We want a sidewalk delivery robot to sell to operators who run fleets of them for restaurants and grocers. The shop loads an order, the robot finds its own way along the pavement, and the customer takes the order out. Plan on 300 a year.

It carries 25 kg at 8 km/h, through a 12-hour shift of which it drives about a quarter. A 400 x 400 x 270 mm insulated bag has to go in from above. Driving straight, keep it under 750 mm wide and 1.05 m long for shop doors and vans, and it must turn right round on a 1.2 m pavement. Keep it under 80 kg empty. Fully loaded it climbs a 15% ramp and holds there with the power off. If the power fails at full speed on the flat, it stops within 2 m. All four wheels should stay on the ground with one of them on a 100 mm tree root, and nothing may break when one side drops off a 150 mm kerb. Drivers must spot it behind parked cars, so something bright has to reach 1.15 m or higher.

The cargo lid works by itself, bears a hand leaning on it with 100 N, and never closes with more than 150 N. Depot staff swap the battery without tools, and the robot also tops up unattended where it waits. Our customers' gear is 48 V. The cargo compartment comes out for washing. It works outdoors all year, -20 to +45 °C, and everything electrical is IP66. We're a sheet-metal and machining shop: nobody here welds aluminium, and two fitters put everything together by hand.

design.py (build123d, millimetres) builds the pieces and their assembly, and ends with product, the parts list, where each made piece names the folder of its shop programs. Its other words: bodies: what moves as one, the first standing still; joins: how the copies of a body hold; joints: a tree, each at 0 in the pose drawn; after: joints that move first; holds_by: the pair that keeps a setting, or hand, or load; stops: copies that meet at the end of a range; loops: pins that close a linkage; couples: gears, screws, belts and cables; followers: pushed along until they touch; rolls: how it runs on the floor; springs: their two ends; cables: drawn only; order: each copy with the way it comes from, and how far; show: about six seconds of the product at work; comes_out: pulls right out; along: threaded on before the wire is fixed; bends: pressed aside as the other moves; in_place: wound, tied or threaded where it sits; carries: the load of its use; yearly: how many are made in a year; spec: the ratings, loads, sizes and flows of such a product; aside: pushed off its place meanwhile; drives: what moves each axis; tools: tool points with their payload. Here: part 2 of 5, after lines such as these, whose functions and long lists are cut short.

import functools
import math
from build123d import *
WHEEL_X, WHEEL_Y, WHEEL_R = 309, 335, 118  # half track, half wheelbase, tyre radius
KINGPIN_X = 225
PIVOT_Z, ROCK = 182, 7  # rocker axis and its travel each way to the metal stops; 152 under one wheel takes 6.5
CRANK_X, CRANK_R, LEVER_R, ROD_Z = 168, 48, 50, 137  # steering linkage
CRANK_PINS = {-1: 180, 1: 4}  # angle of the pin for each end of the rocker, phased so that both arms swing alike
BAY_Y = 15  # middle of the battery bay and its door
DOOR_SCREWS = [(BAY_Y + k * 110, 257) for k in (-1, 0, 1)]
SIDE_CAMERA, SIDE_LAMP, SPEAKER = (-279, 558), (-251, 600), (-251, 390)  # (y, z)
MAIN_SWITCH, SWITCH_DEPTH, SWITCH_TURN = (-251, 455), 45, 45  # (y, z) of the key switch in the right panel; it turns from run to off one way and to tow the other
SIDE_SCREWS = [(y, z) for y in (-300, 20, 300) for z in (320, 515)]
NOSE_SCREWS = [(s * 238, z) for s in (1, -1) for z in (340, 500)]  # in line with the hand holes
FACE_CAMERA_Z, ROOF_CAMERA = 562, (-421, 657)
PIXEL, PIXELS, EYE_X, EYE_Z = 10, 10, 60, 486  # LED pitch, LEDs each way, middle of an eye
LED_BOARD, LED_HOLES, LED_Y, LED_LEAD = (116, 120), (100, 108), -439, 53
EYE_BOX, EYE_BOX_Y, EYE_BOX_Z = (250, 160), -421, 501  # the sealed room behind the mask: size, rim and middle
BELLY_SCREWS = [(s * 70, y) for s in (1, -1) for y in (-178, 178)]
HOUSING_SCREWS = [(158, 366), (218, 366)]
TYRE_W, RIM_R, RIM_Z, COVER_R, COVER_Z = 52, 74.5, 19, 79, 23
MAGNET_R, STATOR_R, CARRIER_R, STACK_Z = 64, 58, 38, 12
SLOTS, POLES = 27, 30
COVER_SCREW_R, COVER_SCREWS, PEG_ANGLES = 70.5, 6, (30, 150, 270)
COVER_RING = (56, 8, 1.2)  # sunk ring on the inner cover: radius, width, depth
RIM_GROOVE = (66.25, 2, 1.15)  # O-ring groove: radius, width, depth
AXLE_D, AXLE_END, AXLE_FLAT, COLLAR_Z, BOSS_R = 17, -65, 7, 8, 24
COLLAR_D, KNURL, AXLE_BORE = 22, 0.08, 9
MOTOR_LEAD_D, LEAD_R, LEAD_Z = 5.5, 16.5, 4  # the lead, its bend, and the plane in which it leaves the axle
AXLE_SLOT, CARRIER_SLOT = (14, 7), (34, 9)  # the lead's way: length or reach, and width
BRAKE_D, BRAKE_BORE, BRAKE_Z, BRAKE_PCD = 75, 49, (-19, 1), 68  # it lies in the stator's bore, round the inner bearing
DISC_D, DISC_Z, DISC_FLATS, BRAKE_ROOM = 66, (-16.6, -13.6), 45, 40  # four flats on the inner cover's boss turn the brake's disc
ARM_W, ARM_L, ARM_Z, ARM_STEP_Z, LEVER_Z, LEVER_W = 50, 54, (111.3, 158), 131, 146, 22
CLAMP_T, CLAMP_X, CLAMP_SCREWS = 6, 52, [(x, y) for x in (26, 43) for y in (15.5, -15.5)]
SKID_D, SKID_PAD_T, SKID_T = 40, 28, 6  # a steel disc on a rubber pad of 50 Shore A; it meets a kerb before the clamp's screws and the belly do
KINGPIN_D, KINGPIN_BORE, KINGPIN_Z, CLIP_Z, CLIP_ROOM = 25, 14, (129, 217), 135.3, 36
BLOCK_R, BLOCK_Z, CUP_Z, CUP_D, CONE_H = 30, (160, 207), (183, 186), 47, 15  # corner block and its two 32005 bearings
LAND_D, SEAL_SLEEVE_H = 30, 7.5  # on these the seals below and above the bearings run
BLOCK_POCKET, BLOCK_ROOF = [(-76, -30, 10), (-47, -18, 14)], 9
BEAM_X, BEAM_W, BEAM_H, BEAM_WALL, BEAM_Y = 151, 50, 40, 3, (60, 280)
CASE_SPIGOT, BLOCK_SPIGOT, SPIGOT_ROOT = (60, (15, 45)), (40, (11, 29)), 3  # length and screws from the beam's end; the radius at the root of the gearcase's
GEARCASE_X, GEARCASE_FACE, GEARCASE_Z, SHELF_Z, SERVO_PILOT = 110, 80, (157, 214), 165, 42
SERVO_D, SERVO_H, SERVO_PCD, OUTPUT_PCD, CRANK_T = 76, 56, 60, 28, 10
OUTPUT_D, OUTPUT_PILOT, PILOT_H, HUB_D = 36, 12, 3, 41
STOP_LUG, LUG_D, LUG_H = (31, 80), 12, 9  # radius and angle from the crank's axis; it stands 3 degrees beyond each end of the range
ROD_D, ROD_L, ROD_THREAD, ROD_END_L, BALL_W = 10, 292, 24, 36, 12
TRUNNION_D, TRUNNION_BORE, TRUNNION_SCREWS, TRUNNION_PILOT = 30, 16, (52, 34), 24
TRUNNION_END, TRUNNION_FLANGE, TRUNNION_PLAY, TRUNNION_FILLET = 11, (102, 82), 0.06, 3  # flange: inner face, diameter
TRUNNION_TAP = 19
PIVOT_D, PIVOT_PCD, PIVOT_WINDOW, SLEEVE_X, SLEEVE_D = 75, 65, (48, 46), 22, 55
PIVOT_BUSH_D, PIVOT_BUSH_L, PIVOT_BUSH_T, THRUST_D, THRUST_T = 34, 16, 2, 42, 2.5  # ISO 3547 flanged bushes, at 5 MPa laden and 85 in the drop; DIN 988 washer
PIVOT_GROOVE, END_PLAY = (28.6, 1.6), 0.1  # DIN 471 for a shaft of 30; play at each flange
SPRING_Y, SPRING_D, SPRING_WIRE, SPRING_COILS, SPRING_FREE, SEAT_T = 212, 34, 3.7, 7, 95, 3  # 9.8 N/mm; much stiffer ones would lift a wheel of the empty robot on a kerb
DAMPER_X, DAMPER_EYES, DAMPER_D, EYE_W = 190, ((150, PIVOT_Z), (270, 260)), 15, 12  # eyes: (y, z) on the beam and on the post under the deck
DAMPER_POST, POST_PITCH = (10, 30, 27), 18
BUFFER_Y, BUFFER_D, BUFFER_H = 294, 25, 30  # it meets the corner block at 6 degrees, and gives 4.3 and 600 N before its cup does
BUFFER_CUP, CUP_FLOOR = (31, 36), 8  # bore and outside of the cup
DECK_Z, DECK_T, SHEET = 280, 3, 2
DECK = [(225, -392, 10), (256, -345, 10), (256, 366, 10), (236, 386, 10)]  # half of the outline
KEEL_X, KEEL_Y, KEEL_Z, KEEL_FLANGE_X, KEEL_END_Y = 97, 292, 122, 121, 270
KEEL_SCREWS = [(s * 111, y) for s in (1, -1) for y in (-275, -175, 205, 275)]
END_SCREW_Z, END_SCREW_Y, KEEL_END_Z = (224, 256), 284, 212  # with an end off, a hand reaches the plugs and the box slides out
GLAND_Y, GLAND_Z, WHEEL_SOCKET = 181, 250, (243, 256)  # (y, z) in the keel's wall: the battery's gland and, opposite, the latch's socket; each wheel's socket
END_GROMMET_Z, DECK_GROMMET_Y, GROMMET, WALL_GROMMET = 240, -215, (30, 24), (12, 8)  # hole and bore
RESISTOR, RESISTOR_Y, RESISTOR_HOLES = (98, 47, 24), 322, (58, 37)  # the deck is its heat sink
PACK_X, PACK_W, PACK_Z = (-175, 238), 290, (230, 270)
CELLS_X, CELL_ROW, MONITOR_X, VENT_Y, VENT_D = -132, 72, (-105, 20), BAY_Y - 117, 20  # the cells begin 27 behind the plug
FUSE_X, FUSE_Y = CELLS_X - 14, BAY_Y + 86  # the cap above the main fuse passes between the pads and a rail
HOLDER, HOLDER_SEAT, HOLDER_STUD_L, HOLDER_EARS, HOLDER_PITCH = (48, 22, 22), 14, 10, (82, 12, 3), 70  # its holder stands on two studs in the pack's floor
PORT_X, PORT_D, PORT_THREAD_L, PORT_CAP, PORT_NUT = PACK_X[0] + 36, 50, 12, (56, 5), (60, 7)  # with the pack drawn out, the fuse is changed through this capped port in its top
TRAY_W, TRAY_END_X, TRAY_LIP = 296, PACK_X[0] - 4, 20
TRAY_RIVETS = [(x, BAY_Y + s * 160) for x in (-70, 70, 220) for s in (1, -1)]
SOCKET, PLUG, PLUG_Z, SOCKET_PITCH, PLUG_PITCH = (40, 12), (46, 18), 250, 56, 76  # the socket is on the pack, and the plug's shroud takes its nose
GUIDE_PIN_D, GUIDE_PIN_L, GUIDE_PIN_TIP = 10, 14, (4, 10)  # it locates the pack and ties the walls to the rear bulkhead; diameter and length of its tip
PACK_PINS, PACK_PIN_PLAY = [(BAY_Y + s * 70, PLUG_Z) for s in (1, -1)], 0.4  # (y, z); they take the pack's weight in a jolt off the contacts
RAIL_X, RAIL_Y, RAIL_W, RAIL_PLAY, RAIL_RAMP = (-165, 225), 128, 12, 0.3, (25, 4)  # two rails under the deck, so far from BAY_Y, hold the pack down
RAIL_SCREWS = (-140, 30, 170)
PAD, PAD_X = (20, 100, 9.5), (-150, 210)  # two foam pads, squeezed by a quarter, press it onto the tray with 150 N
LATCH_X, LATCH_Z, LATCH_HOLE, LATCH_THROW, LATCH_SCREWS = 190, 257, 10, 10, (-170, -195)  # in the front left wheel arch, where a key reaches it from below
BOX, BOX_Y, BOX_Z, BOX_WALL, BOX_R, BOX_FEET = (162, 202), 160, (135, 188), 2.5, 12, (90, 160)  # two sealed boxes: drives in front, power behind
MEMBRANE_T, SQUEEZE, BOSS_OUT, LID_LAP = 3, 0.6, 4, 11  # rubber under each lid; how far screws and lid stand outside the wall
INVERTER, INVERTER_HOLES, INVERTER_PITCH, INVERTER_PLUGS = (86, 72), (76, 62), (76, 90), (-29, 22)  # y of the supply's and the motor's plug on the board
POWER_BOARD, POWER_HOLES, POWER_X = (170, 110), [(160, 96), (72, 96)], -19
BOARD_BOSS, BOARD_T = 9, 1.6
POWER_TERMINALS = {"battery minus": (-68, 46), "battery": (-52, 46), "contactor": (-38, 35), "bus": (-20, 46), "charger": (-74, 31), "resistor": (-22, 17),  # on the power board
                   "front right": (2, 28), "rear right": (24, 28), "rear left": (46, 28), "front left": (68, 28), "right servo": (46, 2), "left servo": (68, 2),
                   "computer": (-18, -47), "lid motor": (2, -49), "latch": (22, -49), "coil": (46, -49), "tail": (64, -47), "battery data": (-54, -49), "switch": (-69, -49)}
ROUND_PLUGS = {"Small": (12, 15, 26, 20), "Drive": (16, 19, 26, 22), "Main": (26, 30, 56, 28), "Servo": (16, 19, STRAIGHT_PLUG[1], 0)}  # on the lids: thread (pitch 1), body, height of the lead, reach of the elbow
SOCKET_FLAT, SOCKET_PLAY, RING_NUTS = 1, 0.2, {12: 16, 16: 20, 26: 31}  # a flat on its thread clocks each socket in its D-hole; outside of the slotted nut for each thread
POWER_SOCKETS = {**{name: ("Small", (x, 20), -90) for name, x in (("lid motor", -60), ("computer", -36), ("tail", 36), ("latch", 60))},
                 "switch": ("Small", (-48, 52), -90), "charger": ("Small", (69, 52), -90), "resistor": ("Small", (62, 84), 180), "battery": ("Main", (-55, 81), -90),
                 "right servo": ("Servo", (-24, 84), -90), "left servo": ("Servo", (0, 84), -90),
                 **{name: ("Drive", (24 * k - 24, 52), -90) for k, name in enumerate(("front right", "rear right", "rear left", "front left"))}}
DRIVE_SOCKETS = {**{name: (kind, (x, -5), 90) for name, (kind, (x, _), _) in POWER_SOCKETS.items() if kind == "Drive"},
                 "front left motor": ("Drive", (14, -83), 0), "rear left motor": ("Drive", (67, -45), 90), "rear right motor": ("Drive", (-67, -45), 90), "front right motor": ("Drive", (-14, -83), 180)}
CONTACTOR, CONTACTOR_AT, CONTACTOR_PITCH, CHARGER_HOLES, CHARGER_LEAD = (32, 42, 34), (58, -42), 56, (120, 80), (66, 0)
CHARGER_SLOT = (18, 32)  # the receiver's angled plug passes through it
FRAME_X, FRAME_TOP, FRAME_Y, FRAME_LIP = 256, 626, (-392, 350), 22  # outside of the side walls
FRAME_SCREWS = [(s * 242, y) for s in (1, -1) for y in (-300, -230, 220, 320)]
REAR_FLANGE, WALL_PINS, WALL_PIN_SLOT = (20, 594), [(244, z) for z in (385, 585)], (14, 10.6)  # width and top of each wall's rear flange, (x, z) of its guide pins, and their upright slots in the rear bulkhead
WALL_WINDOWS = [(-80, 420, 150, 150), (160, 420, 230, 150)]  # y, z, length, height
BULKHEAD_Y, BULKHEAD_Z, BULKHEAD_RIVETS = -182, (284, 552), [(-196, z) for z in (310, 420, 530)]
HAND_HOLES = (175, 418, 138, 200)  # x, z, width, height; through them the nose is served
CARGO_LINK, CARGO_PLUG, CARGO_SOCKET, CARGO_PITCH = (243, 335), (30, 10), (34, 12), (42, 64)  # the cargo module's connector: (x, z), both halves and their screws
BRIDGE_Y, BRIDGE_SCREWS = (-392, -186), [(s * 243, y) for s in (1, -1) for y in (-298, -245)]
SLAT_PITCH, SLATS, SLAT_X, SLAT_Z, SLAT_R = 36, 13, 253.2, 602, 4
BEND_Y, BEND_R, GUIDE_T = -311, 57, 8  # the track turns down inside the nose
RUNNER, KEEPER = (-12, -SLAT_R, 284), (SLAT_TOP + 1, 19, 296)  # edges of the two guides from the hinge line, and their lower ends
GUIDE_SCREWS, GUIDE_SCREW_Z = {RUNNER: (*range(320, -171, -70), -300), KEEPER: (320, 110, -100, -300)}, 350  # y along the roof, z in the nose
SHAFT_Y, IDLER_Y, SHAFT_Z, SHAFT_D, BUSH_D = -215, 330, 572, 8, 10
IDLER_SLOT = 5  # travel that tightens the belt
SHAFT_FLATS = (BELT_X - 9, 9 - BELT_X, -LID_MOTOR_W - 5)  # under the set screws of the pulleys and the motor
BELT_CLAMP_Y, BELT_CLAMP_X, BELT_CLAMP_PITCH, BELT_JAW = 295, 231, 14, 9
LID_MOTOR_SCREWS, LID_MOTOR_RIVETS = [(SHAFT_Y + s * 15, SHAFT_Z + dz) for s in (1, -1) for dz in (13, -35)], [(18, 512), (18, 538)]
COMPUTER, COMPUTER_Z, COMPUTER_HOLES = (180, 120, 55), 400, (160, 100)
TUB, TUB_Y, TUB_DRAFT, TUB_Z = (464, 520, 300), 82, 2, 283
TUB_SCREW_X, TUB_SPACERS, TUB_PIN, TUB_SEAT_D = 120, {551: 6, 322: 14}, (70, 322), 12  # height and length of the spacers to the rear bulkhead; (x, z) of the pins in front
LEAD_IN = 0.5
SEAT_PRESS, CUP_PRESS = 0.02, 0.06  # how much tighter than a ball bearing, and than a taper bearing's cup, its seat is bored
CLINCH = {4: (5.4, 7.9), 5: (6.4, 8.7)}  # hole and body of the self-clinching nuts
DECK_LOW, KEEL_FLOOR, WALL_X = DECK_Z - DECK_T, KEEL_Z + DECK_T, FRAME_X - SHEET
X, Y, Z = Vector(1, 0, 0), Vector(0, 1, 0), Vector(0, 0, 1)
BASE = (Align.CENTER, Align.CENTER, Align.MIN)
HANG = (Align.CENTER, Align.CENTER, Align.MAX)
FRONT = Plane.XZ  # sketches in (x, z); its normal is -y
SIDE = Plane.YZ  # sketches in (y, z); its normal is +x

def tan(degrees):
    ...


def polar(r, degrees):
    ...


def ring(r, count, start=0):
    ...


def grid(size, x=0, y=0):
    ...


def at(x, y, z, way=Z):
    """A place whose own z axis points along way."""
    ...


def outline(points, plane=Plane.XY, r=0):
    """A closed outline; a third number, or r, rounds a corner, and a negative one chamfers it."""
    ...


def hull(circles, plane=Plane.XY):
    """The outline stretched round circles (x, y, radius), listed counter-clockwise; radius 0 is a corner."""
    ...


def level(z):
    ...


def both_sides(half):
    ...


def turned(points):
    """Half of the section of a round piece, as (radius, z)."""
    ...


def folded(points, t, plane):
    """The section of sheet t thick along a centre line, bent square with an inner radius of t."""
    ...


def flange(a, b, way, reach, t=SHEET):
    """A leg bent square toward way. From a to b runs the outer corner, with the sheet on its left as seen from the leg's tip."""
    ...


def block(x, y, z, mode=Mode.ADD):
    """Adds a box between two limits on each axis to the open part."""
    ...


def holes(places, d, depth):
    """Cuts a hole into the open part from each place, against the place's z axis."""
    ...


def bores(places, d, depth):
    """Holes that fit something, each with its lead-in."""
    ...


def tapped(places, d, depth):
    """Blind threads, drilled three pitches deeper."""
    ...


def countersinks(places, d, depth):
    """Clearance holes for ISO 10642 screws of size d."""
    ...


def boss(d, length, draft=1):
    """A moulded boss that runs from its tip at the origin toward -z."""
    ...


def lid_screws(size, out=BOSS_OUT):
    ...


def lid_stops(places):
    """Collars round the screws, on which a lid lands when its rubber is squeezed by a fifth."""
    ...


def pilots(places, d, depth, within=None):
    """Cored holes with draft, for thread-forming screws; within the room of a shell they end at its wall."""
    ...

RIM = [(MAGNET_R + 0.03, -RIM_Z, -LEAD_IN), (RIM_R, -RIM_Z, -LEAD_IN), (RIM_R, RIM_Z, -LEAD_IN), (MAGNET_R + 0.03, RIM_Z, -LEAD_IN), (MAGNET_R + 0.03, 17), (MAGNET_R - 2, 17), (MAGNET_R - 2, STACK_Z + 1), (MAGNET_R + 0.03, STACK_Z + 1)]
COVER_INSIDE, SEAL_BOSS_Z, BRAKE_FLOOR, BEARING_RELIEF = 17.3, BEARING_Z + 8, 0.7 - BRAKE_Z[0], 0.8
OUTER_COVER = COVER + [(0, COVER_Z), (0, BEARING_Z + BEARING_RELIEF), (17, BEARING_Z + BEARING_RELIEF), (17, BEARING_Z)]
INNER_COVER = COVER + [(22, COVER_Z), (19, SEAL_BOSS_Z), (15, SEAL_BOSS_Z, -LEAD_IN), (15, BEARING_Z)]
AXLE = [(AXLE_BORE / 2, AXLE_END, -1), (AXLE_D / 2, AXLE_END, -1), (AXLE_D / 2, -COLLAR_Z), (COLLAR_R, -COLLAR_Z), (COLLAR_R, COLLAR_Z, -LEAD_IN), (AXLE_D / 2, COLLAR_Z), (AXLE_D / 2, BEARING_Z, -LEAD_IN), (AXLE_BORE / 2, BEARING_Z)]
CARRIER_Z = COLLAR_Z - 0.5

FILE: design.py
CARRIER = [(COLLAR_D / 2, -CARRIER_Z, -LEAD_IN), (BRAKE_BORE / 2 - 0.03, -CARRIER_Z, -LEAD_IN), (BRAKE_BORE / 2 - 0.03, BRAKE_Z[1]), (CARRIER_R - 0.02, BRAKE_Z[1], -LEAD_IN),
           (CARRIER_R - 0.02, CARRIER_Z, -LEAD_IN), (COLLAR_D / 2, CARRIER_Z, -LEAD_IN)]
COVER_HOLES = ring(COVER_SCREW_R, COVER_SCREWS)
BRAKE_HOLES = ring(BRAKE_PCD / 2, 3, 30)
JOINT_RING_R, JOINT_RING_Z = CARRIER_R + 2, STACK_Z + 2.4  # the winding's connection ring, on the side of the carrier's slot
AXLE_SHOULDER = KINGPIN_X + CLAMP_X - WHEEL_X


def make_rim():
    r, width, depth = RIM_GROOVE
    with BuildPart() as rim:
        revolve(turned(RIM), Axis.Z)
        for side in (1, -1):
            revolve(turned([(r + a * width / 2, side * z) for a, z in [(-1, RIM_Z), (1, RIM_Z), (1, RIM_Z - depth), (-1, RIM_Z - depth)]]), Axis.Z, mode=Mode.SUBTRACT)
            tapped([at(x, y, side * RIM_Z, side * Z) for x, y in COVER_HOLES], 4, 10)
    return rim.part


def disc_drive(play=0.0):
    with BuildSketch() as square:
        Circle(BOSS_R + play / 2)
        Rectangle(DISC_FLATS + play, DISC_FLATS + play, mode=Mode.INTERSECT)
    return square.sketch


def make_inner_cover():
    with BuildPart() as cover:
        revolve(turned(INNER_COVER), Axis.Z)
        with BuildSketch(level(BRAKE_FLOOR)):
            Circle(BRAKE_ROOM)
            add(disc_drive(), mode=Mode.SUBTRACT)
        extrude(amount=-BRAKE_FLOOR, mode=Mode.SUBTRACT)
        r, width, depth = COVER_RING
        add(at(0, 0, COVER_Z, -Z) * make_sleeve(2 * r - width, 2 * r + width, depth), mode=Mode.SUBTRACT)
        countersinks([at(x, y, COVER_Z) for x, y in COVER_HOLES], 4, COVER_Z - RIM_Z)
    return cover.part


def make_outer_cover():
    with BuildPart() as cover:
        revolve(turned(OUTER_COVER), Axis.Z)
        countersinks([at(x, y, COVER_Z) for x, y in COVER_HOLES], 4, COVER_Z - RIM_Z)
        holes([at(*polar(COVER_SCREW_R, a), COVER_Z) for a in PEG_ANGLES], 4, COVER_Z - RIM_Z)
    return cover.part


def make_axle():
    with BuildPart() as axle:
        revolve(turned(AXLE), Axis.Z)
        block((-10, 10), (-AXLE_FLAT, -10), (AXLE_END, AXLE_SHOULDER), Mode.SUBTRACT)
        with BuildSketch(FRONT):
            SlotOverall(*AXLE_SLOT, rotation=90)
        extrude(amount=-COLLAR_D, mode=Mode.SUBTRACT)
    return axle.part


def make_stator_carrier():
    with BuildPart() as carrier:
        revolve(turned(CARRIER), Axis.Z)
        with BuildSketch(level(LEAD_Z - MOTOR_LEAD_D)):  # the lead's sheath ends in this open slot, and its cores go on to winding, encoder and brake
            with Locations((0, CARRIER_SLOT[0] / 2)):
                SlotOverall(*CARRIER_SLOT, rotation=90)
        extrude(amount=2 * CARRIER_Z, mode=Mode.SUBTRACT)
        holes([at(x, y, CARRIER_Z) for x, y in BRAKE_HOLES], 3.4, CARRIER_Z - BRAKE_Z[1])
    return carrier.part


def make_brake():
    """Magnet, springs and armature, and the end plate on its three posts."""
    with BuildPart() as brake:
        for low, top in ((DISC_Z[1] + 0.1, BRAKE_Z[1]), (BRAKE_Z[0], DISC_Z[0] - 0.1)):
            add(Pos(0, 0, low) * make_sleeve(BRAKE_BORE, BRAKE_D, top - low))
        with Locations(*[(x, y, DISC_Z[0] - 1) for x, y in ring((BRAKE_D + DISC_D) / 4, 3, 90)]):
            Cylinder(1.8, 5, align=BASE)
        holes([at(x, y, BRAKE_Z[1]) for x, y in BRAKE_HOLES], 3, 6)
    return brake.part


def make_brake_disc():
    with BuildPart() as disc:
        with BuildSketch(level(DISC_Z[0])):
            Circle(DISC_D / 2)
            add(disc_drive(0.1), mode=Mode.SUBTRACT)
        extrude(amount=DISC_Z[1] - DISC_Z[0])
    return disc.part


def make_stator():
    with BuildPart() as stator:
        with BuildSketch():
            Circle(CARRIER_R + 4)
            with PolarLocations(0, SLOTS):
                add(outline([(CARRIER_R, -2.5), (STATOR_R - 2, -2.5), (STATOR_R - 2, -5.4), (STATOR_R - 0.3, -5.4), (STATOR_R - 0.3, 5.4), (STATOR_R - 2, 5.4), (STATOR_R - 2, 2.5), (CARRIER_R, 2.5)]))
            Circle(CARRIER_R, mode=Mode.SUBTRACT)
        extrude(amount=STACK_Z, both=True)
    return stator.part


def make_winding():
    """The coils, and the ring that carries their connections and the Hall sensors."""
    with BuildPart() as coil:
        with BuildSketch(SIDE.offset(CARRIER_R + 4.5)):
            RectangleRounded(9.4, 2 * STACK_Z + 6, 3)
            Rectangle(5, 2 * STACK_Z, mode=Mode.SUBTRACT)
        extrude(amount=STATOR_R - CARRIER_R - 7)
    with BuildPart() as winding:
        with PolarLocations(0, SLOTS):
            add(coil.part)
        add(Pos(0, 0, JOINT_RING_Z) * make_sleeve(2 * JOINT_RING_R, 2 * JOINT_RING_R + 20, BOARD_T))
    return winding.part


def make_magnet_ring():
    with BuildPart() as magnets:
        with BuildSketch():
            Circle(MAGNET_R)
            Circle(STATOR_R + 3, mode=Mode.SUBTRACT)
            with PolarLocations(STATOR_R + 2.1, POLES):
                Rectangle(3, 11)
        extrude(amount=STACK_Z + 1, both=True)
    return magnets.part


def make_encoder_reader():
    with BuildPart() as reader:
        block((-7, 7), (28.6, 36), (CARRIER_Z, 13))
    return reader.part


# ======== Arm and kingpin
CONE_Z = (CUP_Z[0] - CONE_H, CUP_Z[1] + CONE_H)  # backs of the two inner rings
KINGPIN_R, KINGPIN_PRESS = KINGPIN_D / 2, 0.06
KINGPIN = [(KINGPIN_BORE / 2, KINGPIN_Z[0], -1), (KINGPIN_R + KINGPIN_PRESS / 2, KINGPIN_Z[0], -1), (KINGPIN_R + KINGPIN_PRESS / 2, ARM_Z[1]), (LAND_D / 2, ARM_Z[1]), (LAND_D / 2, CONE_Z[0], -LEAD_IN), (KINGPIN_R, CONE_Z[0]), (KINGPIN_R, KINGPIN_Z[1], -1.2), (KINGPIN_BORE / 2, KINGPIN_Z[1], -1)]
CLIP_GROOVE = (23.9, 1.3)  # DIN 471 for a shaft of 25
KINGPIN_NUT_Z = CONE_Z[1] + SEAL_SLEEVE_H
SEAL_SLEEVE = [(KINGPIN_R + 0.02, CONE_Z[1]), (LAND_D / 2, CONE_Z[1], -LEAD_IN), (LAND_D / 2, KINGPIN_NUT_Z, -LEAD_IN), (KINGPIN_R + 0.02, KINGPIN_NUT_Z, -0.3)]
CLAMP_Z = WHEEL_R - AXLE_FLAT


def arm_plan(r, length, z):
    return hull([(0, 0, r), (length - 4, 4 - r, 4), (length - 4, r - 4, 4)], level(z))


def make_arm():
    low, top = ARM_Z
    with BuildPart() as arm:
        extrude(hull([(0, 0, ARM_W / 2), (-LEVER_R, 0, LEVER_W / 2)], level(LEVER_Z)), top - LEVER_Z)
        with Locations((0, 0, low)):
            Cylinder(ARM_W / 2, top - low, rotation=(0, 0, 180), align=BASE)
        extrude(arm_plan(ARM_W / 2, ARM_L, low), ARM_STEP_Z - low)
        bores([at(0, 0, top)], KINGPIN_D, top - low)
        holes([at(0, 0, low, -Z)], CLIP_ROOM, CLIP_Z - low)
        holes([at(ARM_L, 0, WHEEL_R, X)], AXLE_D + 0.02, ARM_L)
        block((0, ARM_L), (-6.5, 6.5), (low, WHEEL_R - 4), Mode.SUBTRACT)  # the axle's flat stands out of this slot, against the clamp
        holes([at(-LEVER_R, 0, top)], 8, top - LEVER_Z)
        tapped([at(x, y, low, -Z) for x, y in CLAMP_SCREWS], 6, 13)
    return arm.part


def make_axle_clamp():
    with BuildPart() as clamp:
        extrude(arm_plan(ARM_W / 2 - 1, CLAMP_X, CLAMP_Z - CLAMP_T), CLAMP_T)
        holes([at(x, y, CLAMP_Z) for x, y in CLAMP_SCREWS], 6.6, CLAMP_T)
    return clamp.part


def make_skid_pad():
    return make_sleeve(0, SKID_D, SKID_PAD_T)


def make_skid():
    """The pad is bonded to its face at z = 0; the other edge is bevelled, to glide on the kerb."""
    return round_part([(0, 0), (SKID_D / 2, 0), (SKID_D / 2, SKID_T, -2), (0, SKID_T)])


def make_kingpin():
    d, width = CLIP_GROOVE
    with BuildPart() as kingpin:
        revolve(turned(KINGPIN), Axis.Z)
        add(Pos(0, 0, CLIP_Z - width) * make_sleeve(d, KINGPIN_D + 2, width), mode=Mode.SUBTRACT)
    return kingpin.part


def make_seal_sleeve():
    with BuildPart() as sleeve:
        revolve(turned(SEAL_SLEEVE), Axis.Z)
    return sleeve.part


# ======== Rocker
SPIGOT_W, SPIGOT_H = BEAM_W - 2 * BEAM_WALL - 0.3, BEAM_H - 2 * BEAM_WALL - 0.3  # room for the tube's tolerance and the adhesive
BEAM_TOP = PIVOT_Z + BEAM_H / 2
BEAM_SCREWS = [BEAM_Y[0] + y for y in CASE_SPIGOT[1]] + [BEAM_Y[1] - y for y in BLOCK_SPIGOT[1]]
CRANK_Z, OUTPUT_Z = LEVER_Z + CRANK_T, SHELF_Z - PILOT_H
SERVO_HOLES, OUTPUT_HOLES, TRUNNION_HOLES = ring(SERVO_PCD / 2, 4, 45), ring(OUTPUT_PCD / 2, 4, 45), grid(TRUNNION_SCREWS)
PIVOT_HOLES, PIVOT_X = ring(PIVOT_PCD / 2, 6, 30), KEEL_X - DECK_T
JOURNAL_R, TRUNNION_SHOULDER = (TRUNNION_D - TRUNNION_PLAY) / 2, PIVOT_X + END_PLAY
THRUST_X = SLEEVE_X - PIVOT_BUSH_T - END_PLAY - THRUST_T  # where the thrust washer bears on its clip
TRUNNION = [(TRUNNION_BORE / 2, TRUNNION_END, -1), (JOURNAL_R, TRUNNION_END, -1.2), (JOURNAL_R, TRUNNION_SHOULDER, TRUNNION_FILLET), (THRUST_D / 2, TRUNNION_SHOULDER), (THRUST_D / 2, TRUNNION_FLANGE[0]),
            (TRUNNION_FLANGE[1] / 2, TRUNNION_FLANGE[0], -LEAD_IN), (TRUNNION_FLANGE[1] / 2, GEARCASE_X, -3), ((TRUNNION_PILOT - TRUNNION_PLAY) / 2, GEARCASE_X), ((TRUNNION_PILOT - TRUNNION_PLAY) / 2, GEARCASE_X + 4, -LEAD_IN), (TRUNNION_BORE / 2, GEARCASE_X + 4, -1)]
PIVOT_HALF = [(24.5, SLEEVE_X), (SLEEVE_D / 2, SLEEVE_X), (SLEEVE_D / 2, PIVOT_X, -LEAD_IN), (PIVOT_D / 2, PIVOT_X, -LEAD_IN)]
PIVOT_TUBE = PIVOT_HALF + [(p[0], -p[1], *p[2:]) for p in reversed(PIVOT_HALF)]
PIVOT_SLEEVE = [(PIVOT_BUSH_D / 2, SLEEVE_X, -2), (SLEEVE_D / 2 - 0.03, SLEEVE_X, -1), (SLEEVE_D / 2 - 0.03, PIVOT_X, -LEAD_IN),
                (THRUST_D / 2 + 0.5, PIVOT_X), (THRUST_D / 2 + 0.5, PIVOT_X - PIVOT_BUSH_T), (PIVOT_BUSH_D / 2, PIVOT_X - PIVOT_BUSH_T, -2)]
SPRING_SEAT = [(2, -BEAM_WALL), (4, -BEAM_WALL, -0.4), (4, 0), (17.5, 0), (17.5, SEAT_T), (13.2, SEAT_T), (12.6, SEAT_T + 8), (10.8, SEAT_T + 8), (10.5, SEAT_T), (2.1, SEAT_T)]
CRANK_HUB = [(0, CRANK_Z - PILOT_H), (OUTPUT_PILOT / 2 - 0.02, CRANK_Z - PILOT_H, -LEAD_IN), (OUTPUT_PILOT / 2 - 0.02, CRANK_Z), (HUB_D / 2, CRANK_Z), (HUB_D / 2, OUTPUT_Z, -LEAD_IN), (0, OUTPUT_Z)]

ROD_HALF = [(0, ROD_L / 2), (4, ROD_L / 2, -1), (4, ROD_L / 2 - ROD_THREAD), (ROD_D / 2, ROD_L / 2 - ROD_THREAD - 1)]
TIE_ROD = ROD_HALF + [(p[0], -p[1], *p[2:]) for p in reversed(ROD_HALF)]
SPRING_Z = (BEAM_TOP + SEAT_T, DECK_LOW - SEAT_T)
POST_X = DAMPER_X - EYE_W / 2 - DAMPER_POST[0] / 2
POST_SCREWS = [(s * POST_X, s * (DAMPER_EYES[1][0] + t * POST_PITCH / 2)) for s in (1, -1) for t in (1, -1)]
DAMPER_L = math.dist(*DAMPER_EYES)
STOP_HEIGHT = round(DECK_LOW - PIVOT_Z - (BUFFER_Y + BUFFER_CUP[1] / 2) * tan(ROCK) - (BLOCK_Z[1] - PIVOT_Z) / polar(1, ROCK)[0], 1)  # the corner block lands on the cup's rim
BUFFER_CUP_SECTION = [(2.75, 0), (BUFFER_CUP[1] / 2, 0, -LEAD_IN), (BUFFER_CUP[1] / 2, -STOP_HEIGHT), (BUFFER_CUP[0] / 2, -STOP_HEIGHT), (BUFFER_CUP[0] / 2, -CUP_FLOOR), (2.75, -CUP_FLOOR)]


def spigot_faces(x, shoulder, tip, root=0):
    """Steps the open part down to the beam's inside height, from the shoulder to the tip."""
    for side in (1, -1):
        face, clear = PIVOT_Z + side * SPIGOT_H / 2, PIVOT_Z + side * BEAM_H
        extrude(outline([(shoulder, face, root), (tip, face), (tip, clear), (shoulder, clear)], SIDE.offset(x)), BEAM_W, both=True, mode=Mode.SUBTRACT)


def make_corner_block(end):
    """About its kingpin. end 1 is the rear left and front right one; end -1 is its mirror image."""
    x, shoulder = BEAM_X - KINGPIN_X, BEAM_Y[1] - WHEEL_Y
    inner, outer, neck, tip, (low, top) = x - SPIGOT_W / 2, x + SPIGOT_W / 2, shoulder + 8, shoulder - BLOCK_SPIGOT[0], BLOCK_Z
    with BuildPart() as corner:
        with BuildSketch(level(low)) as plan:
            add(hull([(inner, neck, 0), (outer, neck, 0), (0, 0, BLOCK_R), (inner + 8, neck + 18, 8)]))
            add(outline([(inner, neck), (inner, tip, -1), (outer, tip, -1), (outer, neck)]))
            fillet(plan.vertices().sort_by_distance((outer, neck))[0], 9)
        extrude(amount=top - low)
        spigot_faces(x, shoulder, tip)
        extrude(hull(BLOCK_POCKET, level(low)), top - low - BLOCK_ROOF, mode=Mode.SUBTRACT)
        holes([at(0, 0, top)], CUP_D - 5, top - low)
        bores([at(0, 0, top)], CUP_D - CUP_PRESS, top - CUP_Z[1])
        bores([at(0, 0, low, -Z)], CUP_D - CUP_PRESS, CUP_Z[0] - low)
        tapped([at(x, y - WHEEL_Y, PIVOT_Z + SPIGOT_H / 2) for y in BEAM_SCREWS[2:]], 6, 15)
        if end < 0:
            mirror(about=FRONT, mode=Mode.REPLACE)
    return corner.part


def make_gearcase():
    """About the crank's axis."""
    x, face, tip, (low, top) = BEAM_X - CRANK_X, GEARCASE_X - CRANK_X, BEAM_Y[0] + CASE_SPIGOT[0], GEARCASE_Z
    inner, outer = x - SPIGOT_W / 2, x + SPIGOT_W / 2
    half = [(outer, tip, -1), (inner, tip, -1), (inner, BEAM_Y[0] - 9, 9), (face, GEARCASE_FACE / 2, 4)]
    plan = outline(half + [(p[0], -p[1], p[2]) for p in reversed(half)])
    with BuildPart() as case:
        extrude(Pos(0, 0, low) * plan, top - low)
        holes([at(0, 0, top)], SERVO_D + 2, top - SHELF_Z)
        with BuildSketch(level(low)) as shelf:
            add(plan)
            Circle(SERVO_D / 2)
            fillet([v for v in shelf.vertices() if abs(v.X - outer) < 0.01 and abs(v.Y) < BEAM_Y[0]], 9)
        extrude(amount=SHELF_Z - low)
        for end in (1, -1):
            spigot_faces(x, end * (BEAM_Y[0] - SPIGOT_ROOT), end * tip, SPIGOT_ROOT)
            tapped([at(x, end * y, PIVOT_Z + SPIGOT_H / 2) for y in BEAM_SCREWS[:2]], 6, 15)
        bores([at(0, 0, SHELF_Z)], SERVO_PILOT, SHELF_Z - low)
        countersinks([at(*p, low, -Z) for p in SERVO_HOLES], 5, SHELF_Z - low)
        with Locations((*polar(*STOP_LUG), low)):
            Cylinder(LUG_D / 2, LUG_H, align=HANG)
        bores([at(face, 0, PIVOT_Z, -X)], TRUNNION_PILOT, 4.5)
        holes([at(face, 0, PIVOT_Z, -X)], TRUNNION_BORE, -face)
        tapped([at(face, y, PIVOT_Z + z, -X) for y, z in TRUNNION_HOLES], 8, TRUNNION_TAP)
    return case.part


def make_beam():
    with BuildPart() as beam:
        with BuildSketch(FRONT.offset(-BEAM_Y[1])):
            Rectangle(BEAM_W, BEAM_H)
            Rectangle(BEAM_W - 2 * BEAM_WALL, BEAM_H - 2 * BEAM_WALL, mode=Mode.SUBTRACT)
        extrude(amount=BEAM_Y[1] - BEAM_Y[0])
        holes([at(0, y, BEAM_H / 2) for y in BEAM_SCREWS], 6.6, BEAM_WALL)
        holes([at(0, SPRING_Y, BEAM_H / 2)], 8.3, BEAM_WALL)
        holes([at(BEAM_W / 2, DAMPER_EYES[0][0], 0, X)], 8, BEAM_W)
    return beam.part


def make_trunnion():
    with BuildPart() as trunnion:
        revolve(turned(TRUNNION), Axis.Z)
        add(at(0, 0, THRUST_X, -Z) * make_sleeve(PIVOT_GROOVE[0], THRUST_D, PIVOT_GROOVE[1]), mode=Mode.SUBTRACT)
        countersinks([at(*p, TRUNNION_FLANGE[0], -Z) for p in TRUNNION_HOLES], 8, GEARCASE_X - TRUNNION_FLANGE[0])
    return trunnion.part


def make_pivot_tube():
    with BuildPart() as tube:
        revolve(turned(PIVOT_TUBE), Axis.Z)
        with BuildSketch(FRONT):  # angled pliers reach the circlips, and the servo cables come out, through this window
            RectangleRounded(*PIVOT_WINDOW[::-1], 7)
        extrude(amount=-PIVOT_D, mode=Mode.SUBTRACT)
        for side in (1, -1):
            tapped([at(*p, side * PIVOT_X, side * Z) for p in PIVOT_HOLES], 5, 11)
    return tube.part


def make_pivot_sleeve():
    """It takes both bushes of a rocker on the bench, and lies between the tube's shoulder and the keel's wall."""
    with BuildPart() as sleeve:
        revolve(turned(PIVOT_SLEEVE), Axis.Z)
    return sleeve.part


def make_pivot_bush():
    """Its flange bears on z = 0."""
    t, bore, outside, end = PIVOT_BUSH_T, TRUNNION_D / 2, PIVOT_BUSH_D / 2 + 0.03, PIVOT_BUSH_T - PIVOT_BUSH_L
    return round_part([(bore, end), (outside, end, -LEAD_IN), (outside, 0, t), (THRUST_D / 2, 0), (THRUST_D / 2, t), (bore, t, 2 * t)])


def make_damper_post():
    y, z = DAMPER_EYES[1]
    with BuildPart() as post:
        with Locations((POST_X, y, DECK_LOW)):
            Box(*DAMPER_POST, align=HANG)
        holes([at(POST_X + DAMPER_POST[0] / 2, y, z, X)], 6, DAMPER_POST[0])
        tapped([at(*p, DECK_LOW) for p in POST_SCREWS[:2]], 5, 11)
    return post.part


def damper_half(section):
    """An eye about x, and a round body along z."""
    with BuildPart() as half:
        with BuildSketch(SIDE):
            Circle(8)
        extrude(amount=EYE_W / 2 - 0.2, both=True)
        revolve(turned(section), Axis.Z)
        holes([at(EYE_W / 2, 0, 0, X)], 8.06, EYE_W)
    return half.part


def make_damper():
    r, end = DAMPER_D / 2, DAMPER_L - 36
    return damper_half([(0, 5), (5, 5), (5, 20), (r, 20, 1), (r, end, 1), (3.05, end), (3.05, end - 50), (0, end - 50)])


def make_damper_rod():
    return damper_half([(0, 5), (5, 5), (5, 20), (3, 20), (3, 70), (0, 70)])


def make_spring_seat():
    with BuildPart() as seat:
        revolve(turned(SPRING_SEAT), Axis.Z)
    return seat.part


def make_spring():
    return make_sleeve(SPRING_D - 2 * SPRING_WIRE, SPRING_D, SPRING_Z[1] - SPRING_Z[0])


def make_crank():
    pins = [polar(CRANK_R, a) for a in CRANK_PINS.values()]
    with BuildPart() as crank:
        with BuildSketch(level(LEVER_Z)) as plan:
            Circle(22)
            add([hull([(0, 0, 13), (*pin, 9)]) for pin in pins])
            fillet([v for v in plan.vertices() if abs(math.hypot(v.X, v.Y) - 22) < 0.01 and abs(v.Y) > 5], 5)
        extrude(amount=CRANK_T)
        holes([at(0, 0, CRANK_Z)], OUTPUT_PILOT, CRANK_T)
        holes([at(*pin, CRANK_Z) for pin in pins], 8, CRANK_T)
        countersinks([at(*p, LEVER_Z, -Z) for p in OUTPUT_HOLES], 5, CRANK_T)
    return crank.part


def make_crank_hub():
    """It comes off with the crank; the servo then lifts off its pilot and slides out sideways."""
    with BuildPart() as hub:
        revolve(turned(CRANK_HUB), Axis.Z)
        bores([at(0, 0, OUTPUT_Z)], OUTPUT_PILOT, PILOT_H + 0.5)
        holes([at(*p, OUTPUT_Z) for p in OUTPUT_HOLES], 5.5, OUTPUT_Z - CRANK_Z)
    return hub.part


def make_tie_rod():
    """Half a turn of a rod end sets the toe by 0.7 degrees."""
    with BuildPart() as rod:
        revolve(turned(TIE_ROD), Axis.Z)
    return rod.part


def make_servo_case():
    with BuildPart() as case:
        revolve(turned([(OUTPUT_D / 2 + 0.1, 0.5 - PILOT_H), (SERVO_PILOT / 2 - 0.02, 0.5 - PILOT_H, -LEAD_IN), (SERVO_PILOT / 2 - 0.02, 0), (SERVO_D / 2, 0, -1), (SERVO_D / 2, SERVO_H, -3), (0, SERVO_H), (0, 10), (OUTPUT_D / 2 + 0.1, 10)]), Axis.Z)
        holes([at(*p, 0, -Z) for p in SERVO_HOLES], 5, 10)
    return case.part


def make_servo_output():
    face, r = -PILOT_H, OUTPUT_PILOT / 2 - 0.02
    with BuildPart() as output:
        revolve(turned([(0, face - PILOT_H), (r, face - PILOT_H, -LEAD_IN), (r, face), (OUTPUT_D / 2, face), (OUTPUT_D / 2, 9.9), (0, 9.9)]), Axis.Z)
        holes([at(*p, face, -Z) for p in OUTPUT_HOLES], 5, 10)
    return output.part


def make_rod_end():
    """The ball's bore is the z axis, and the shank points along x."""
    with BuildPart() as body:
        Cylinder(11, 9)
        fillet(body.edges().filter_by(GeomType.CIRCLE), 1.3)
        with BuildSketch(SIDE.offset(ROD_END_L)):
            Circle(6.25)
        extrude(amount=9.5 - ROD_END_L)
        add(at(ROD_END_L, 0, 0, -X) * make_nut(8, 14, 5))
        holes([at(ROD_END_L, 0, 0, X)], 8, 16)
        Sphere(7.97, mode=Mode.SUBTRACT)
    return body.part


def make_rod_ball():
    with BuildPart() as ball:
        Sphere(7.94)
        Box(16, 16, BALL_W, mode=Mode.INTERSECT)
        Cylinder(4, BALL_W, mode=Mode.SUBTRACT)
    return ball.part


def make_buffer():
    with BuildPart() as buffer:
        Cylinder(BUFFER_D / 2, BUFFER_H, align=HANG)
        holes([at(0, 0, 0)], 5, 8)
    return buffer.part


def make_buffer_cup():
    """Its rim ends the rocker's travel, before anything reaches a cover."""
    with BuildPart() as cup:
        revolve(turned(BUFFER_CUP_SECTION), Axis.Z)
    return cup.part


# ======== Chassis
PACK_Y = (BAY_Y - PACK_W / 2, BAY_Y + PACK_W / 2)
PACK_COVER_Y = (PACK_Y[0] + SHEET + 0.1, PACK_Y[1] - SHEET - 0.1)
TRAY_Z = PACK_Z[0] - SHEET
POWER_MOUNTS = [p for holes_apart in POWER_HOLES for p in grid(holes_apart)]
PACK_GLAND, LATCH_SOCKET = (at(s * KEEL_X, -s * GLAND_Y, GLAND_Z, s * X) for s in (-1, 1))
WHEEL_SOCKETS = [at(s * KEEL_X, s * e * WHEEL_SOCKET[0], WHEEL_SOCKET[1], s * X) for s in (1, -1) for e in (-1, 1)]
RAIL_HOLES = [(x, BAY_Y + s * RAIL_Y) for s in (1, -1) for x in RAIL_SCREWS]
RAIL_Z = PACK_Z[1] + RAIL_PLAY
HOLDER_STUDS = [(FUSE_X, FUSE_Y + s * HOLDER_PITCH / 2) for s in (1, -1)]
GUIDE_PIN = [(0, 0), (GUIDE_PIN_D / 2, 0, -LEAD_IN), (GUIDE_PIN_D / 2, GUIDE_PIN_L), (GUIDE_PIN_TIP[0] / 2, GUIDE_PIN_L + GUIDE_PIN_TIP[1]), (0, GUIDE_PIN_L + GUIDE_PIN_TIP[1])]
RESISTOR_SCREWS = grid(RESISTOR_HOLES, 0, RESISTOR_Y)[::3]
BOX_SCREWS = grid(BOX_FEET, 0, -BOX_Y) + grid(BOX_FEET, 0, BOX_Y)
END_SCREWS = [at(s * KEEL_X, e * END_SCREW_Y, z, s * X) for e in (1, -1) for s in (1, -1) for z in END_SCREW_Z]
PIVOT_SCREWS = [at(s * KEEL_X, y, PIVOT_Z + z, s * X) for s in (1, -1) for y, z in PIVOT_HOLES]
HOUSING_HOLES = [(s * x, s * e * y) for s in (1, -1) for e in (-1, 1) for x, y in HOUSING_SCREWS]


def at_corners(x, y):
    """Front left, rear left, rear right, front right."""
    return [(s * x, s * e * y) for s in (1, -1) for e in (-1, 1)]


def make_keel():
    t = DECK_T
    with BuildPart() as keel:
        extrude(folded(both_sides([(KEEL_FLANGE_X, DECK_LOW - t / 2), (KEEL_X - t / 2, DECK_LOW - t / 2), (KEEL_X - t / 2, KEEL_Z + t / 2)]), t, FRONT), KEEL_Y, both=True)
        extrude(outline([(BAY_Y + y, *rest) for y, *rest in both_sides([(TRAY_W / 2 + 22, DECK_Z), (TRAY_W / 2 + 22, DECK_LOW - 10, 3), (TRAY_W / 2 + 2, DECK_LOW - 10, 3), (TRAY_W / 2 + 2, TRAY_Z - 1, 3)])], SIDE), KEEL_FLANGE_X, both=True, mode=Mode.SUBTRACT)  # the battery tray lies across here
        holes([at(s * KEEL_X, 0, PIVOT_Z, s * X) for s in (1, -1)], SLEEVE_D - 5, t)
        holes(PIVOT_SCREWS, 5.5, t)
        holes(END_SCREWS, 4.5, t)
        holes(WHEEL_SOCKETS + [LATCH_SOCKET], 16.2, t)
        holes([PACK_GLAND], 20.2, t)
        holes([at(x, y, DECK_LOW) for x, y in KEEL_SCREWS] + [at(x, y, KEEL_FLOOR) for x, y in BELLY_SCREWS], CLINCH[5][0], t)
        holes([at(x, y, KEEL_FLOOR) for x, y in BOX_SCREWS], 4, t)
        holes([at(x, y, KEEL_FLOOR) for x, y in grid(CHARGER_HOLES)], 4.5, t)
        with BuildSketch(level(KEEL_Z)):
            with Locations(CHARGER_LEAD):
                RectangleRounded(*CHARGER_SLOT, 4)
        extrude(amount=t, mode=Mode.SUBTRACT)
    return keel.part


def make_keel_end():
    x, low = PIVOT_X - SHEET / 2, KEEL_END_Z
    with BuildPart() as end:
        extrude(folded(both_sides([(x, KEEL_Y), (x, KEEL_END_Y + SHEET / 2)]), SHEET, level(low)), DECK_LOW - low)
        holes([at(s * PIVOT_X, END_SCREW_Y, z, s * X) for s in (1, -1) for z in END_SCREW_Z], CLINCH[4][0], SHEET)
        holes([at(0, KEEL_END_Y, END_GROMMET_Z, -Y)], GROMMET[0], SHEET)
    return end.part


def make_deck():
    def through(spots, d):
        holes([at(x, y, DECK_Z) for x, y in spots], d, DECK_T)
    with BuildPart() as deck:
        extrude(outline(both_sides(DECK), level(DECK_LOW)), DECK_T)
        through(KEEL_SCREWS + POST_SCREWS + at_corners(BEAM_X, BUFFER_Y), 5.5)
        through(FRAME_SCREWS, CLINCH[5][0])
        through(TRAY_RIVETS, 4.1)
        through(HOUSING_HOLES, 4)
        through([(LATCH_X, y) for y in LATCH_SCREWS] + RESISTOR_SCREWS + RAIL_HOLES, 4.5)
        through(at_corners(BEAM_X, SPRING_Y), 8.3)
        through([(0, DECK_GROMMET_Y)], GROMMET[0])
    return deck.part


def end_window(x, size, pitch):
    """The opening and the two screw holes for half of the battery connector, in a wall that ends at x."""
    with BuildSketch(SIDE.offset(x)) as window:
        with Locations((BAY_Y, PLUG_Z)):
            RectangleRounded(size[0] + 0.4, size[1] + 0.4, 2)
            with GridLocations(pitch, 0, 2, 1):
                Circle(1.7)
    return window.sketch


def make_battery_tray():
    t, w = SHEET, TRAY_W / 2 - SHEET / 2
    with BuildPart() as tray:
        extrude(folded([(BAY_Y + y, z) for y, z in both_sides([(w + TRAY_LIP + 1, DECK_LOW - t / 2), (w, DECK_LOW - t / 2), (w, TRAY_Z + t / 2)])], t, SIDE.offset(TRAY_END_X + 2 * t)), PACK_X[1] - TRAY_END_X - 2 * t)
        add(flange((TRAY_END_X, BAY_Y + 100, TRAY_Z), (TRAY_END_X, BAY_Y - 100, TRAY_Z), Z, PACK_Z[1] - TRAY_Z))
        extrude(end_window(TRAY_END_X, PLUG, PLUG_PITCH), t, mode=Mode.SUBTRACT)
        holes([at(TRAY_END_X, y, z, -X) for y, z in PACK_PINS], GUIDE_PIN_D + PACK_PIN_PLAY, t)
        holes([at(x, y, DECK_LOW) for x, y in TRAY_RIVETS], 4.1, t)
        holes([at(LATCH_X, BAY_Y - TRAY_W / 2, LATCH_Z, -Y)], LATCH_HOLE, t)
    return tray.part


def make_pack_rail():
    (x0, x1), (length, rise) = RAIL_X, RAIL_RAMP
    with BuildPart() as rail:
        extrude(outline([(x0, DECK_LOW), (x0, RAIL_Z), (x1 - length, RAIL_Z), (x1, RAIL_Z + rise), (x1, DECK_LOW)], FRONT), RAIL_W / 2, both=True)
        holes([at(x, 0, DECK_LOW) for x in RAIL_SCREWS], 4, DECK_LOW - RAIL_Z)
    return rail.part


def make_pack_pad():
    """Drawn free."""
    with BuildPart() as pad:
        Box(*PAD, align=HANG)
    return pad.part


def make_guide_pin():
    with BuildPart() as pin:
        revolve(turned(GUIDE_PIN), Axis.Z)
        tapped([at(0, 0, 0, -Z)], 5, 10)
    return pin.part


def make_pack_base():
    t, w = SHEET, PACK_W / 2 - SHEET / 2
    with BuildPart() as base:
        extrude(folded([(BAY_Y + y, z) for y, z in both_sides([(w, PACK_Z[1]), (w, PACK_Z[0] + t / 2)])], t, SIDE.offset(PACK_X[0])), PACK_X[1] - PACK_X[0])
        holes([at(LATCH_X, PACK_Y[0], LATCH_Z, -Y)], LATCH_HOLE, t)
        holes([at(x, y, PACK_Z[0] + t) for x, y in HOLDER_STUDS], 4, t)
    return base.part


def make_pack_cover():
    t, (x0, x1), (y0, y1), top = SHEET, PACK_X, PACK_COVER_Y, PACK_Z[1]
    with BuildPart() as cover:
        block((x0 + 2 * t, x1 - 2 * t), (y0 + 2 * t, y1 - 2 * t), (top - t, top))
        add([flange((x, a, top), (x, b, top), -Z, top - PACK_Z[0] - t) for x, a, b in ((x0, y0 + 3 * t, y1 - 3 * t), (x1, y1 - 3 * t, y0 + 3 * t))])
        add([flange((a, y, top), (b, y, top), -Z, 24) for y, a, b in ((y0, x1 - 3 * t, x0 + 3 * t), (y1, x0 + 3 * t, x1 - 3 * t))])
        extrude(end_window(x0, SOCKET, SOCKET_PITCH), t, mode=Mode.SUBTRACT)
        holes([at(x0, y, z, -X) for y, z in PACK_PINS], 5.2, t)
        holes([at(x0, VENT_Y, PLUG_Z, -X)], VENT_D + 0.2, t)
        holes([at(PORT_X, FUSE_Y, top)], PORT_D + 0.3, t)
        holes([at(x1, y, z, X) for y, z in DOOR_SCREWS], 4, t)
        holes([at(LATCH_X, y0, LATCH_Z, -Y)], LATCH_HOLE, t)
    return cover.part


def make_pack_seal():
    """The sealant that fills the cover's open corners, and runs along the foot of its end wall."""
    t, low, top, w, edge = SHEET, PACK_Z[0] + SHEET, PACK_Z[1], PACK_W / 2 - SHEET, PACK_COVER_Y[1] - BAY_Y
    with BuildPart() as seal:
        extrude(outline(both_sides([(w, top), (w, low, t)]), SIDE), 3 * t)
        block((0, t), (3 * t - edge, edge - 3 * t), (low, top), Mode.SUBTRACT)
        block((t, 3 * t), (3 * t - edge, edge - 3 * t), (low + 4, top), Mode.SUBTRACT)
        block((2 * t, 3 * t), (2 * t - edge, edge - 2 * t), (top - t, top), Mode.SUBTRACT)
    return seal.part


def make_latch_cap():
    """It closes the pack behind the latch's hole."""
    return round_part([(LATCH_HOLE / 2, 0), (7, 0), (7, 4, 1), (0, 4), (0, 3), (LATCH_HOLE / 2, 3)])


# ======== Electronics boxes. Places are about a box's middle.
BOX_FLOOR = BOX_Z[0] + BOX_WALL
BOARD_Z = BOX_FLOOR + BOARD_BOSS
POWER_PLACE = Pos(POWER_X, 0, BOARD_Z) * Rot(0, 0, -90)
INVERTER_PLACES = [Pos(x, y, BOARD_Z) * Rot(0, 0, -math.copysign(90, x)) for x, y in at_corners(INVERTER_PITCH[0] / 2, INVERTER_PITCH[1] / 2)]
CONTACTOR_HOLES = [(CONTACTOR_AT[0], CONTACTOR_AT[1] + s * CONTACTOR_PITCH / 2) for s in (1, -1)]


def spot(place, x, y):
    return tuple((place * Pos(x, y)).position)[:2]


POWER_BOSSES = [spot(POWER_PLACE, *p) for p in POWER_MOUNTS]
DRIVE_BOSSES = [spot(place, *p) for place in INVERTER_PLACES for p in grid(INVERTER_HOLES)]
POWER_PLUGS = {name: spot(POWER_PLACE, *p) for name, p in POWER_TERMINALS.items()}
FEED_PLUGS, MOTOR_PLUGS = ([spot(place, 0, y) for place in INVERTER_PLACES] for y in INVERTER_PLUGS)
FEED_D, COAX_D, LED_LEAD_D = 7, 2.8, 3
POWER_LEADS = {"battery": 10.5, "charger": 4, "resistor": 5, "tail": 5, "computer": 6, "lid motor": 3.5, "latch": 4, "switch": 4, "left servo": 4.5, "right servo": 4.5,
               "front left": FEED_D, "rear left": FEED_D, "rear right": FEED_D, "front right": FEED_D}
EYE_LEADS = [((0, EYE_BOX_Z - FACE_CAMERA_Z), COAX_D), ((EYE_X, EYE_BOX_Z - EYE_Z + LED_LEAD), LED_LEAD_D)]
LIDS = {"Power": (BOX, POWER_SOCKETS), "Drive": (BOX, DRIVE_SOCKETS), "Eye": (EYE_BOX, {})}  # for each lid: the size of its box, and its sockets


def socket_outline(d, play=0.0):
    """A socket's thread, with its flat away from the lead."""
    with BuildSketch() as shape:
        Circle((d + play) / 2)
        with Locations((SOCKET_FLAT, 0)):
            Rectangle(d + play, 2 * d, mode=Mode.INTERSECT)
    return shape.sketch


def box_body(inset):
    with BuildPart() as body:
        with BuildSketch(level(BOX_Z[1])):
            RectangleRounded(BOX[0] - 2 * inset, BOX[1] - 2 * inset, BOX_R - inset)
        extrude(amount=BOX_Z[0] + inset - BOX_Z[1], taper=1)
        fillet(body.faces().sort_by(Axis.Z)[0].edges(), 4 - inset)
    return body.part


def make_box(board_bosses, contactor_bosses=()):
    rim, screws = BOX_Z[1], [at(*p, BOX_Z[1]) for p in lid_screws(BOX)]
    with BuildPart() as box:
        add(box_body(0))
        add([at(*p, rim - 13, -Z) * boss(9.5, 13) for p in lid_screws(BOX)])
        add(box_body(BOX_WALL), mode=Mode.SUBTRACT)
        lid_stops(screws)
        pilots([place * Pos(0, 0, MEMBRANE_T - SQUEEZE) for place in screws], 2.9, 12)
        add([at(*p, KEEL_FLOOR, -Z) * boss(7.5 if any(p) else 3.8, BOX_Z[0] - KEEL_FLOOR) for p in grid(BOX_FEET) + [(0, 0)]])
        pilots([at(*p, KEEL_FLOOR, -Z) for p in grid(BOX_FEET)], 2.9, 10.6)
        for spots, d, pilot in ((board_bosses, 6.5, 2.4), (contactor_bosses, 7.5, 2.9)):
            for p in spots:
                add(at(*p, BOARD_Z) * boss(d, BOARD_BOSS))
                pilots([at(*p, BOARD_Z)], pilot, BOARD_BOSS)
    return box.part


def make_box_lid(name):
    size, sockets = LIDS[name]
    with BuildPart() as lid:
        with BuildSketch():
            RectangleRounded(size[0] + 2 * LID_LAP, size[1] + 2 * LID_LAP, 16)
            with Locations(*lid_screws(size)):
                Circle(2, mode=Mode.SUBTRACT)
            for kind, place, turn in sockets.values():
                with Locations(Location(place, turn)):
                    add(socket_outline(ROUND_PLUGS[kind][0], SOCKET_PLAY), mode=Mode.SUBTRACT)
            if name == "Eye":
                for place, d in EYE_LEADS:
                    with Locations(place):
                        Circle(1.25 * d, mode=Mode.SUBTRACT)
        extrude(amount=DECK_T)
    return lid.part


def make_box_gasket():
    with BuildPart() as gasket:
        with BuildSketch():
            RectangleRounded(BOX[0] + 2, BOX[1] + 2, BOX_R + 1)
            RectangleRounded(BOX[0] - 7, BOX[1] - 7, BOX_R - 3.5, mode=Mode.SUBTRACT)
        extrude(amount=-MEMBRANE_T)
    return gasket.part

def make_eye_gasket():
    """It seals on the rim, and grips each cable in a hole that is a seventh smaller."""
    with BuildPart() as membrane:
        with BuildSketch():
            RectangleRounded(EYE_BOX[0] + 2, EYE_BOX[1] + 2, 6)
            for place, d in EYE_LEADS:
                with Locations(place):
                    Circle(round(d * 6 / 7, 1) / 2, mode=Mode.SUBTRACT)
        extrude(amount=-MEMBRANE_T)
    return membrane.part


# ======== Upper frame
def track(offset):
    """The centre of the bend, and the y and z of a line so far outside the shutter's hinges."""
    return (BEND_Y, SLAT_Z - BEND_R), BEND_Y - BEND_R - offset, SLAT_Z + offset


def guide_holes(guide):
    _, y, z = track((guide[0] + guide[1]) / 2)
    return [(along, z) for along in GUIDE_SCREWS[guide]] + [(y, GUIDE_SCREW_Z)]


LAMP_LEAD = (SIDE_LAMP[0] + 5, SHAFT_Z + 8)  # where the marker lamp's lead comes through the wall
TUB_SCREWS = [(s * TUB_SCREW_X, z) for z in TUB_SPACERS for s in (1, -1)]
TUB_SEATS = [at(x, FRAME_Y[1] - TUB_SPACERS[z], z, Y) for x, z in TUB_SCREWS]  # upright patches in the tub's leaning walls
PIN_SEATS = [at(s * TUB_PIN[0], 2 * TUB_Y - FRAME_Y[1] + TUB_SPACERS[TUB_PIN[1]], TUB_PIN[1], -Y) for s in (1, -1)]
TUB_PIN_SECTION = [(0, 0), (TUB_SEAT_D / 2, 0, -LEAD_IN), (TUB_SEAT_D / 2, 8), (WALL_GROMMET[1] / 2, 8), (WALL_GROMMET[1] / 2, 18), (1.5, 26), (0, 26)]


def make_side_wall(side):
    t, x, (front, rear) = SHEET, FRAME_X, FRAME_Y
    y0, y1, z0, z1 = front + 2 * t, rear - 2 * t, DECK_Z + 2 * t, FRAME_TOP - 2 * t

    def through(spots, d):
        holes([at(x, y, z, X) for y, z in spots], d, t)
    with BuildPart() as wall:
        with BuildSketch(SIDE.offset(WALL_X)):
            add(outline([(y0 + 18, z0), (y1, z0), (y1, z1), (y0, z1, BEND_Y - y0), (y0, z0 + 26)]))
            for y, z, length, height in WALL_WINDOWS:
                with Locations((y, z)):
                    RectangleRounded(length, height, 25, mode=Mode.SUBTRACT)
            with Locations((IDLER_Y, SHAFT_Z)):
                SlotCenterToCenter(IDLER_SLOT, 5.3, mode=Mode.SUBTRACT)
        extrude(amount=t)
        add([flange((x, y1 - 6, DECK_Z), (x, DECK[1][1], DECK_Z), Z.rotate(Axis.Y, -90), FRAME_LIP + 2), flange((x, BEND_Y + 3, FRAME_TOP), (x, BELT_CLAMP_Y - 15, FRAME_TOP), -X, FRAME_LIP),
             flange((x, front, z0 + 34), (x, front, SLAT_Z - BEND_R - 8), -X, FRAME_LIP + 6), flange((x, rear, REAR_FLANGE[1]), (x, rear, z0 + 8), -X, REAR_FLANGE[0])])
        through(SIDE_SCREWS, 4)
        through(guide_holes(RUNNER) + guide_holes(KEEPER), 3.2)
        through(BULKHEAD_RIVETS, 4.1)
        through([(SHAFT_Y, SHAFT_Z)], BUSH_D)
        through([LAMP_LEAD], WALL_GROMMET[0])
        through([SIDE_CAMERA] + [MAIN_SWITCH] * (side < 0), 28)
        through([SPEAKER], 74)
        holes([at(a, y, DECK_Z + t) for a, y in FRAME_SCREWS if a > 0], 5.5, t)
        holes([at(a, y, FRAME_TOP) for a, y in BRIDGE_SCREWS if a > 0], CLINCH[4][0], t)
        with BuildSketch(level(FRAME_TOP)):  # a driver reaches the pulley's set screw through this notch
            with Locations((x - FRAME_LIP, SHAFT_Y)):
                SlotCenterToCenter(2 * (SHAFT_FLATS[0] - x + FRAME_LIP), 10)
        extrude(amount=-t, mode=Mode.SUBTRACT)
        if side > 0:
            with BuildSketch(FRONT.offset(-rear)):
                with Locations((CARGO_LINK[0] - 5, CARGO_LINK[1])):
                    RectangleRounded(CARGO_SOCKET[1] + 10.4, CARGO_PITCH[0] + 10, 2)
                with Locations(CARGO_LINK):
                    with GridLocations(0, CARGO_PITCH[1], 1, 2):
                        Circle(1.7)
            extrude(amount=t, mode=Mode.SUBTRACT)
        holes([at(a, front, z, -Y) for a, z in NOSE_SCREWS if a > 0], 4, t)
        holes([at(a, rear, z, Y) for a, z in WALL_PINS], 5.2, t)
        if side < 0:
            mirror(about=SIDE, mode=Mode.REPLACE)
    return wall.part


def make_front_bulkhead():
    x, y = WALL_X - SHEET / 2, BULKHEAD_Y - SHEET / 2
    with BuildPart() as bulkhead:
        extrude(folded(both_sides([(x, BULKHEAD_Y - FRAME_LIP), (x, y)]), SHEET, level(BULKHEAD_Z[0])), BULKHEAD_Z[1] - BULKHEAD_Z[0])
        holes([at(s * WALL_X, a, z, s * X) for s in (1, -1) for a, z in BULKHEAD_RIVETS] + [at(a, BULKHEAD_Y, z, Y) for a, z in LID_MOTOR_RIVETS], 4.1, SHEET)
        holes([at(a, BULKHEAD_Y, z, Y) for a, z in grid(COMPUTER_HOLES, 0, COMPUTER_Z)], 4.5, SHEET)
        holes([at(s * TUB_PIN[0], BULKHEAD_Y, TUB_PIN[1], Y) for s in (1, -1)], WALL_GROMMET[0], SHEET)
        with BuildSketch(FRONT.offset(-BULKHEAD_Y)):
            with Locations(*[(s * HAND_HOLES[0], HAND_HOLES[1]) for s in (1, -1)]):
                RectangleRounded(*HAND_HOLES[2:], 15)
        extrude(amount=SHEET, mode=Mode.SUBTRACT)
    return bulkhead.part
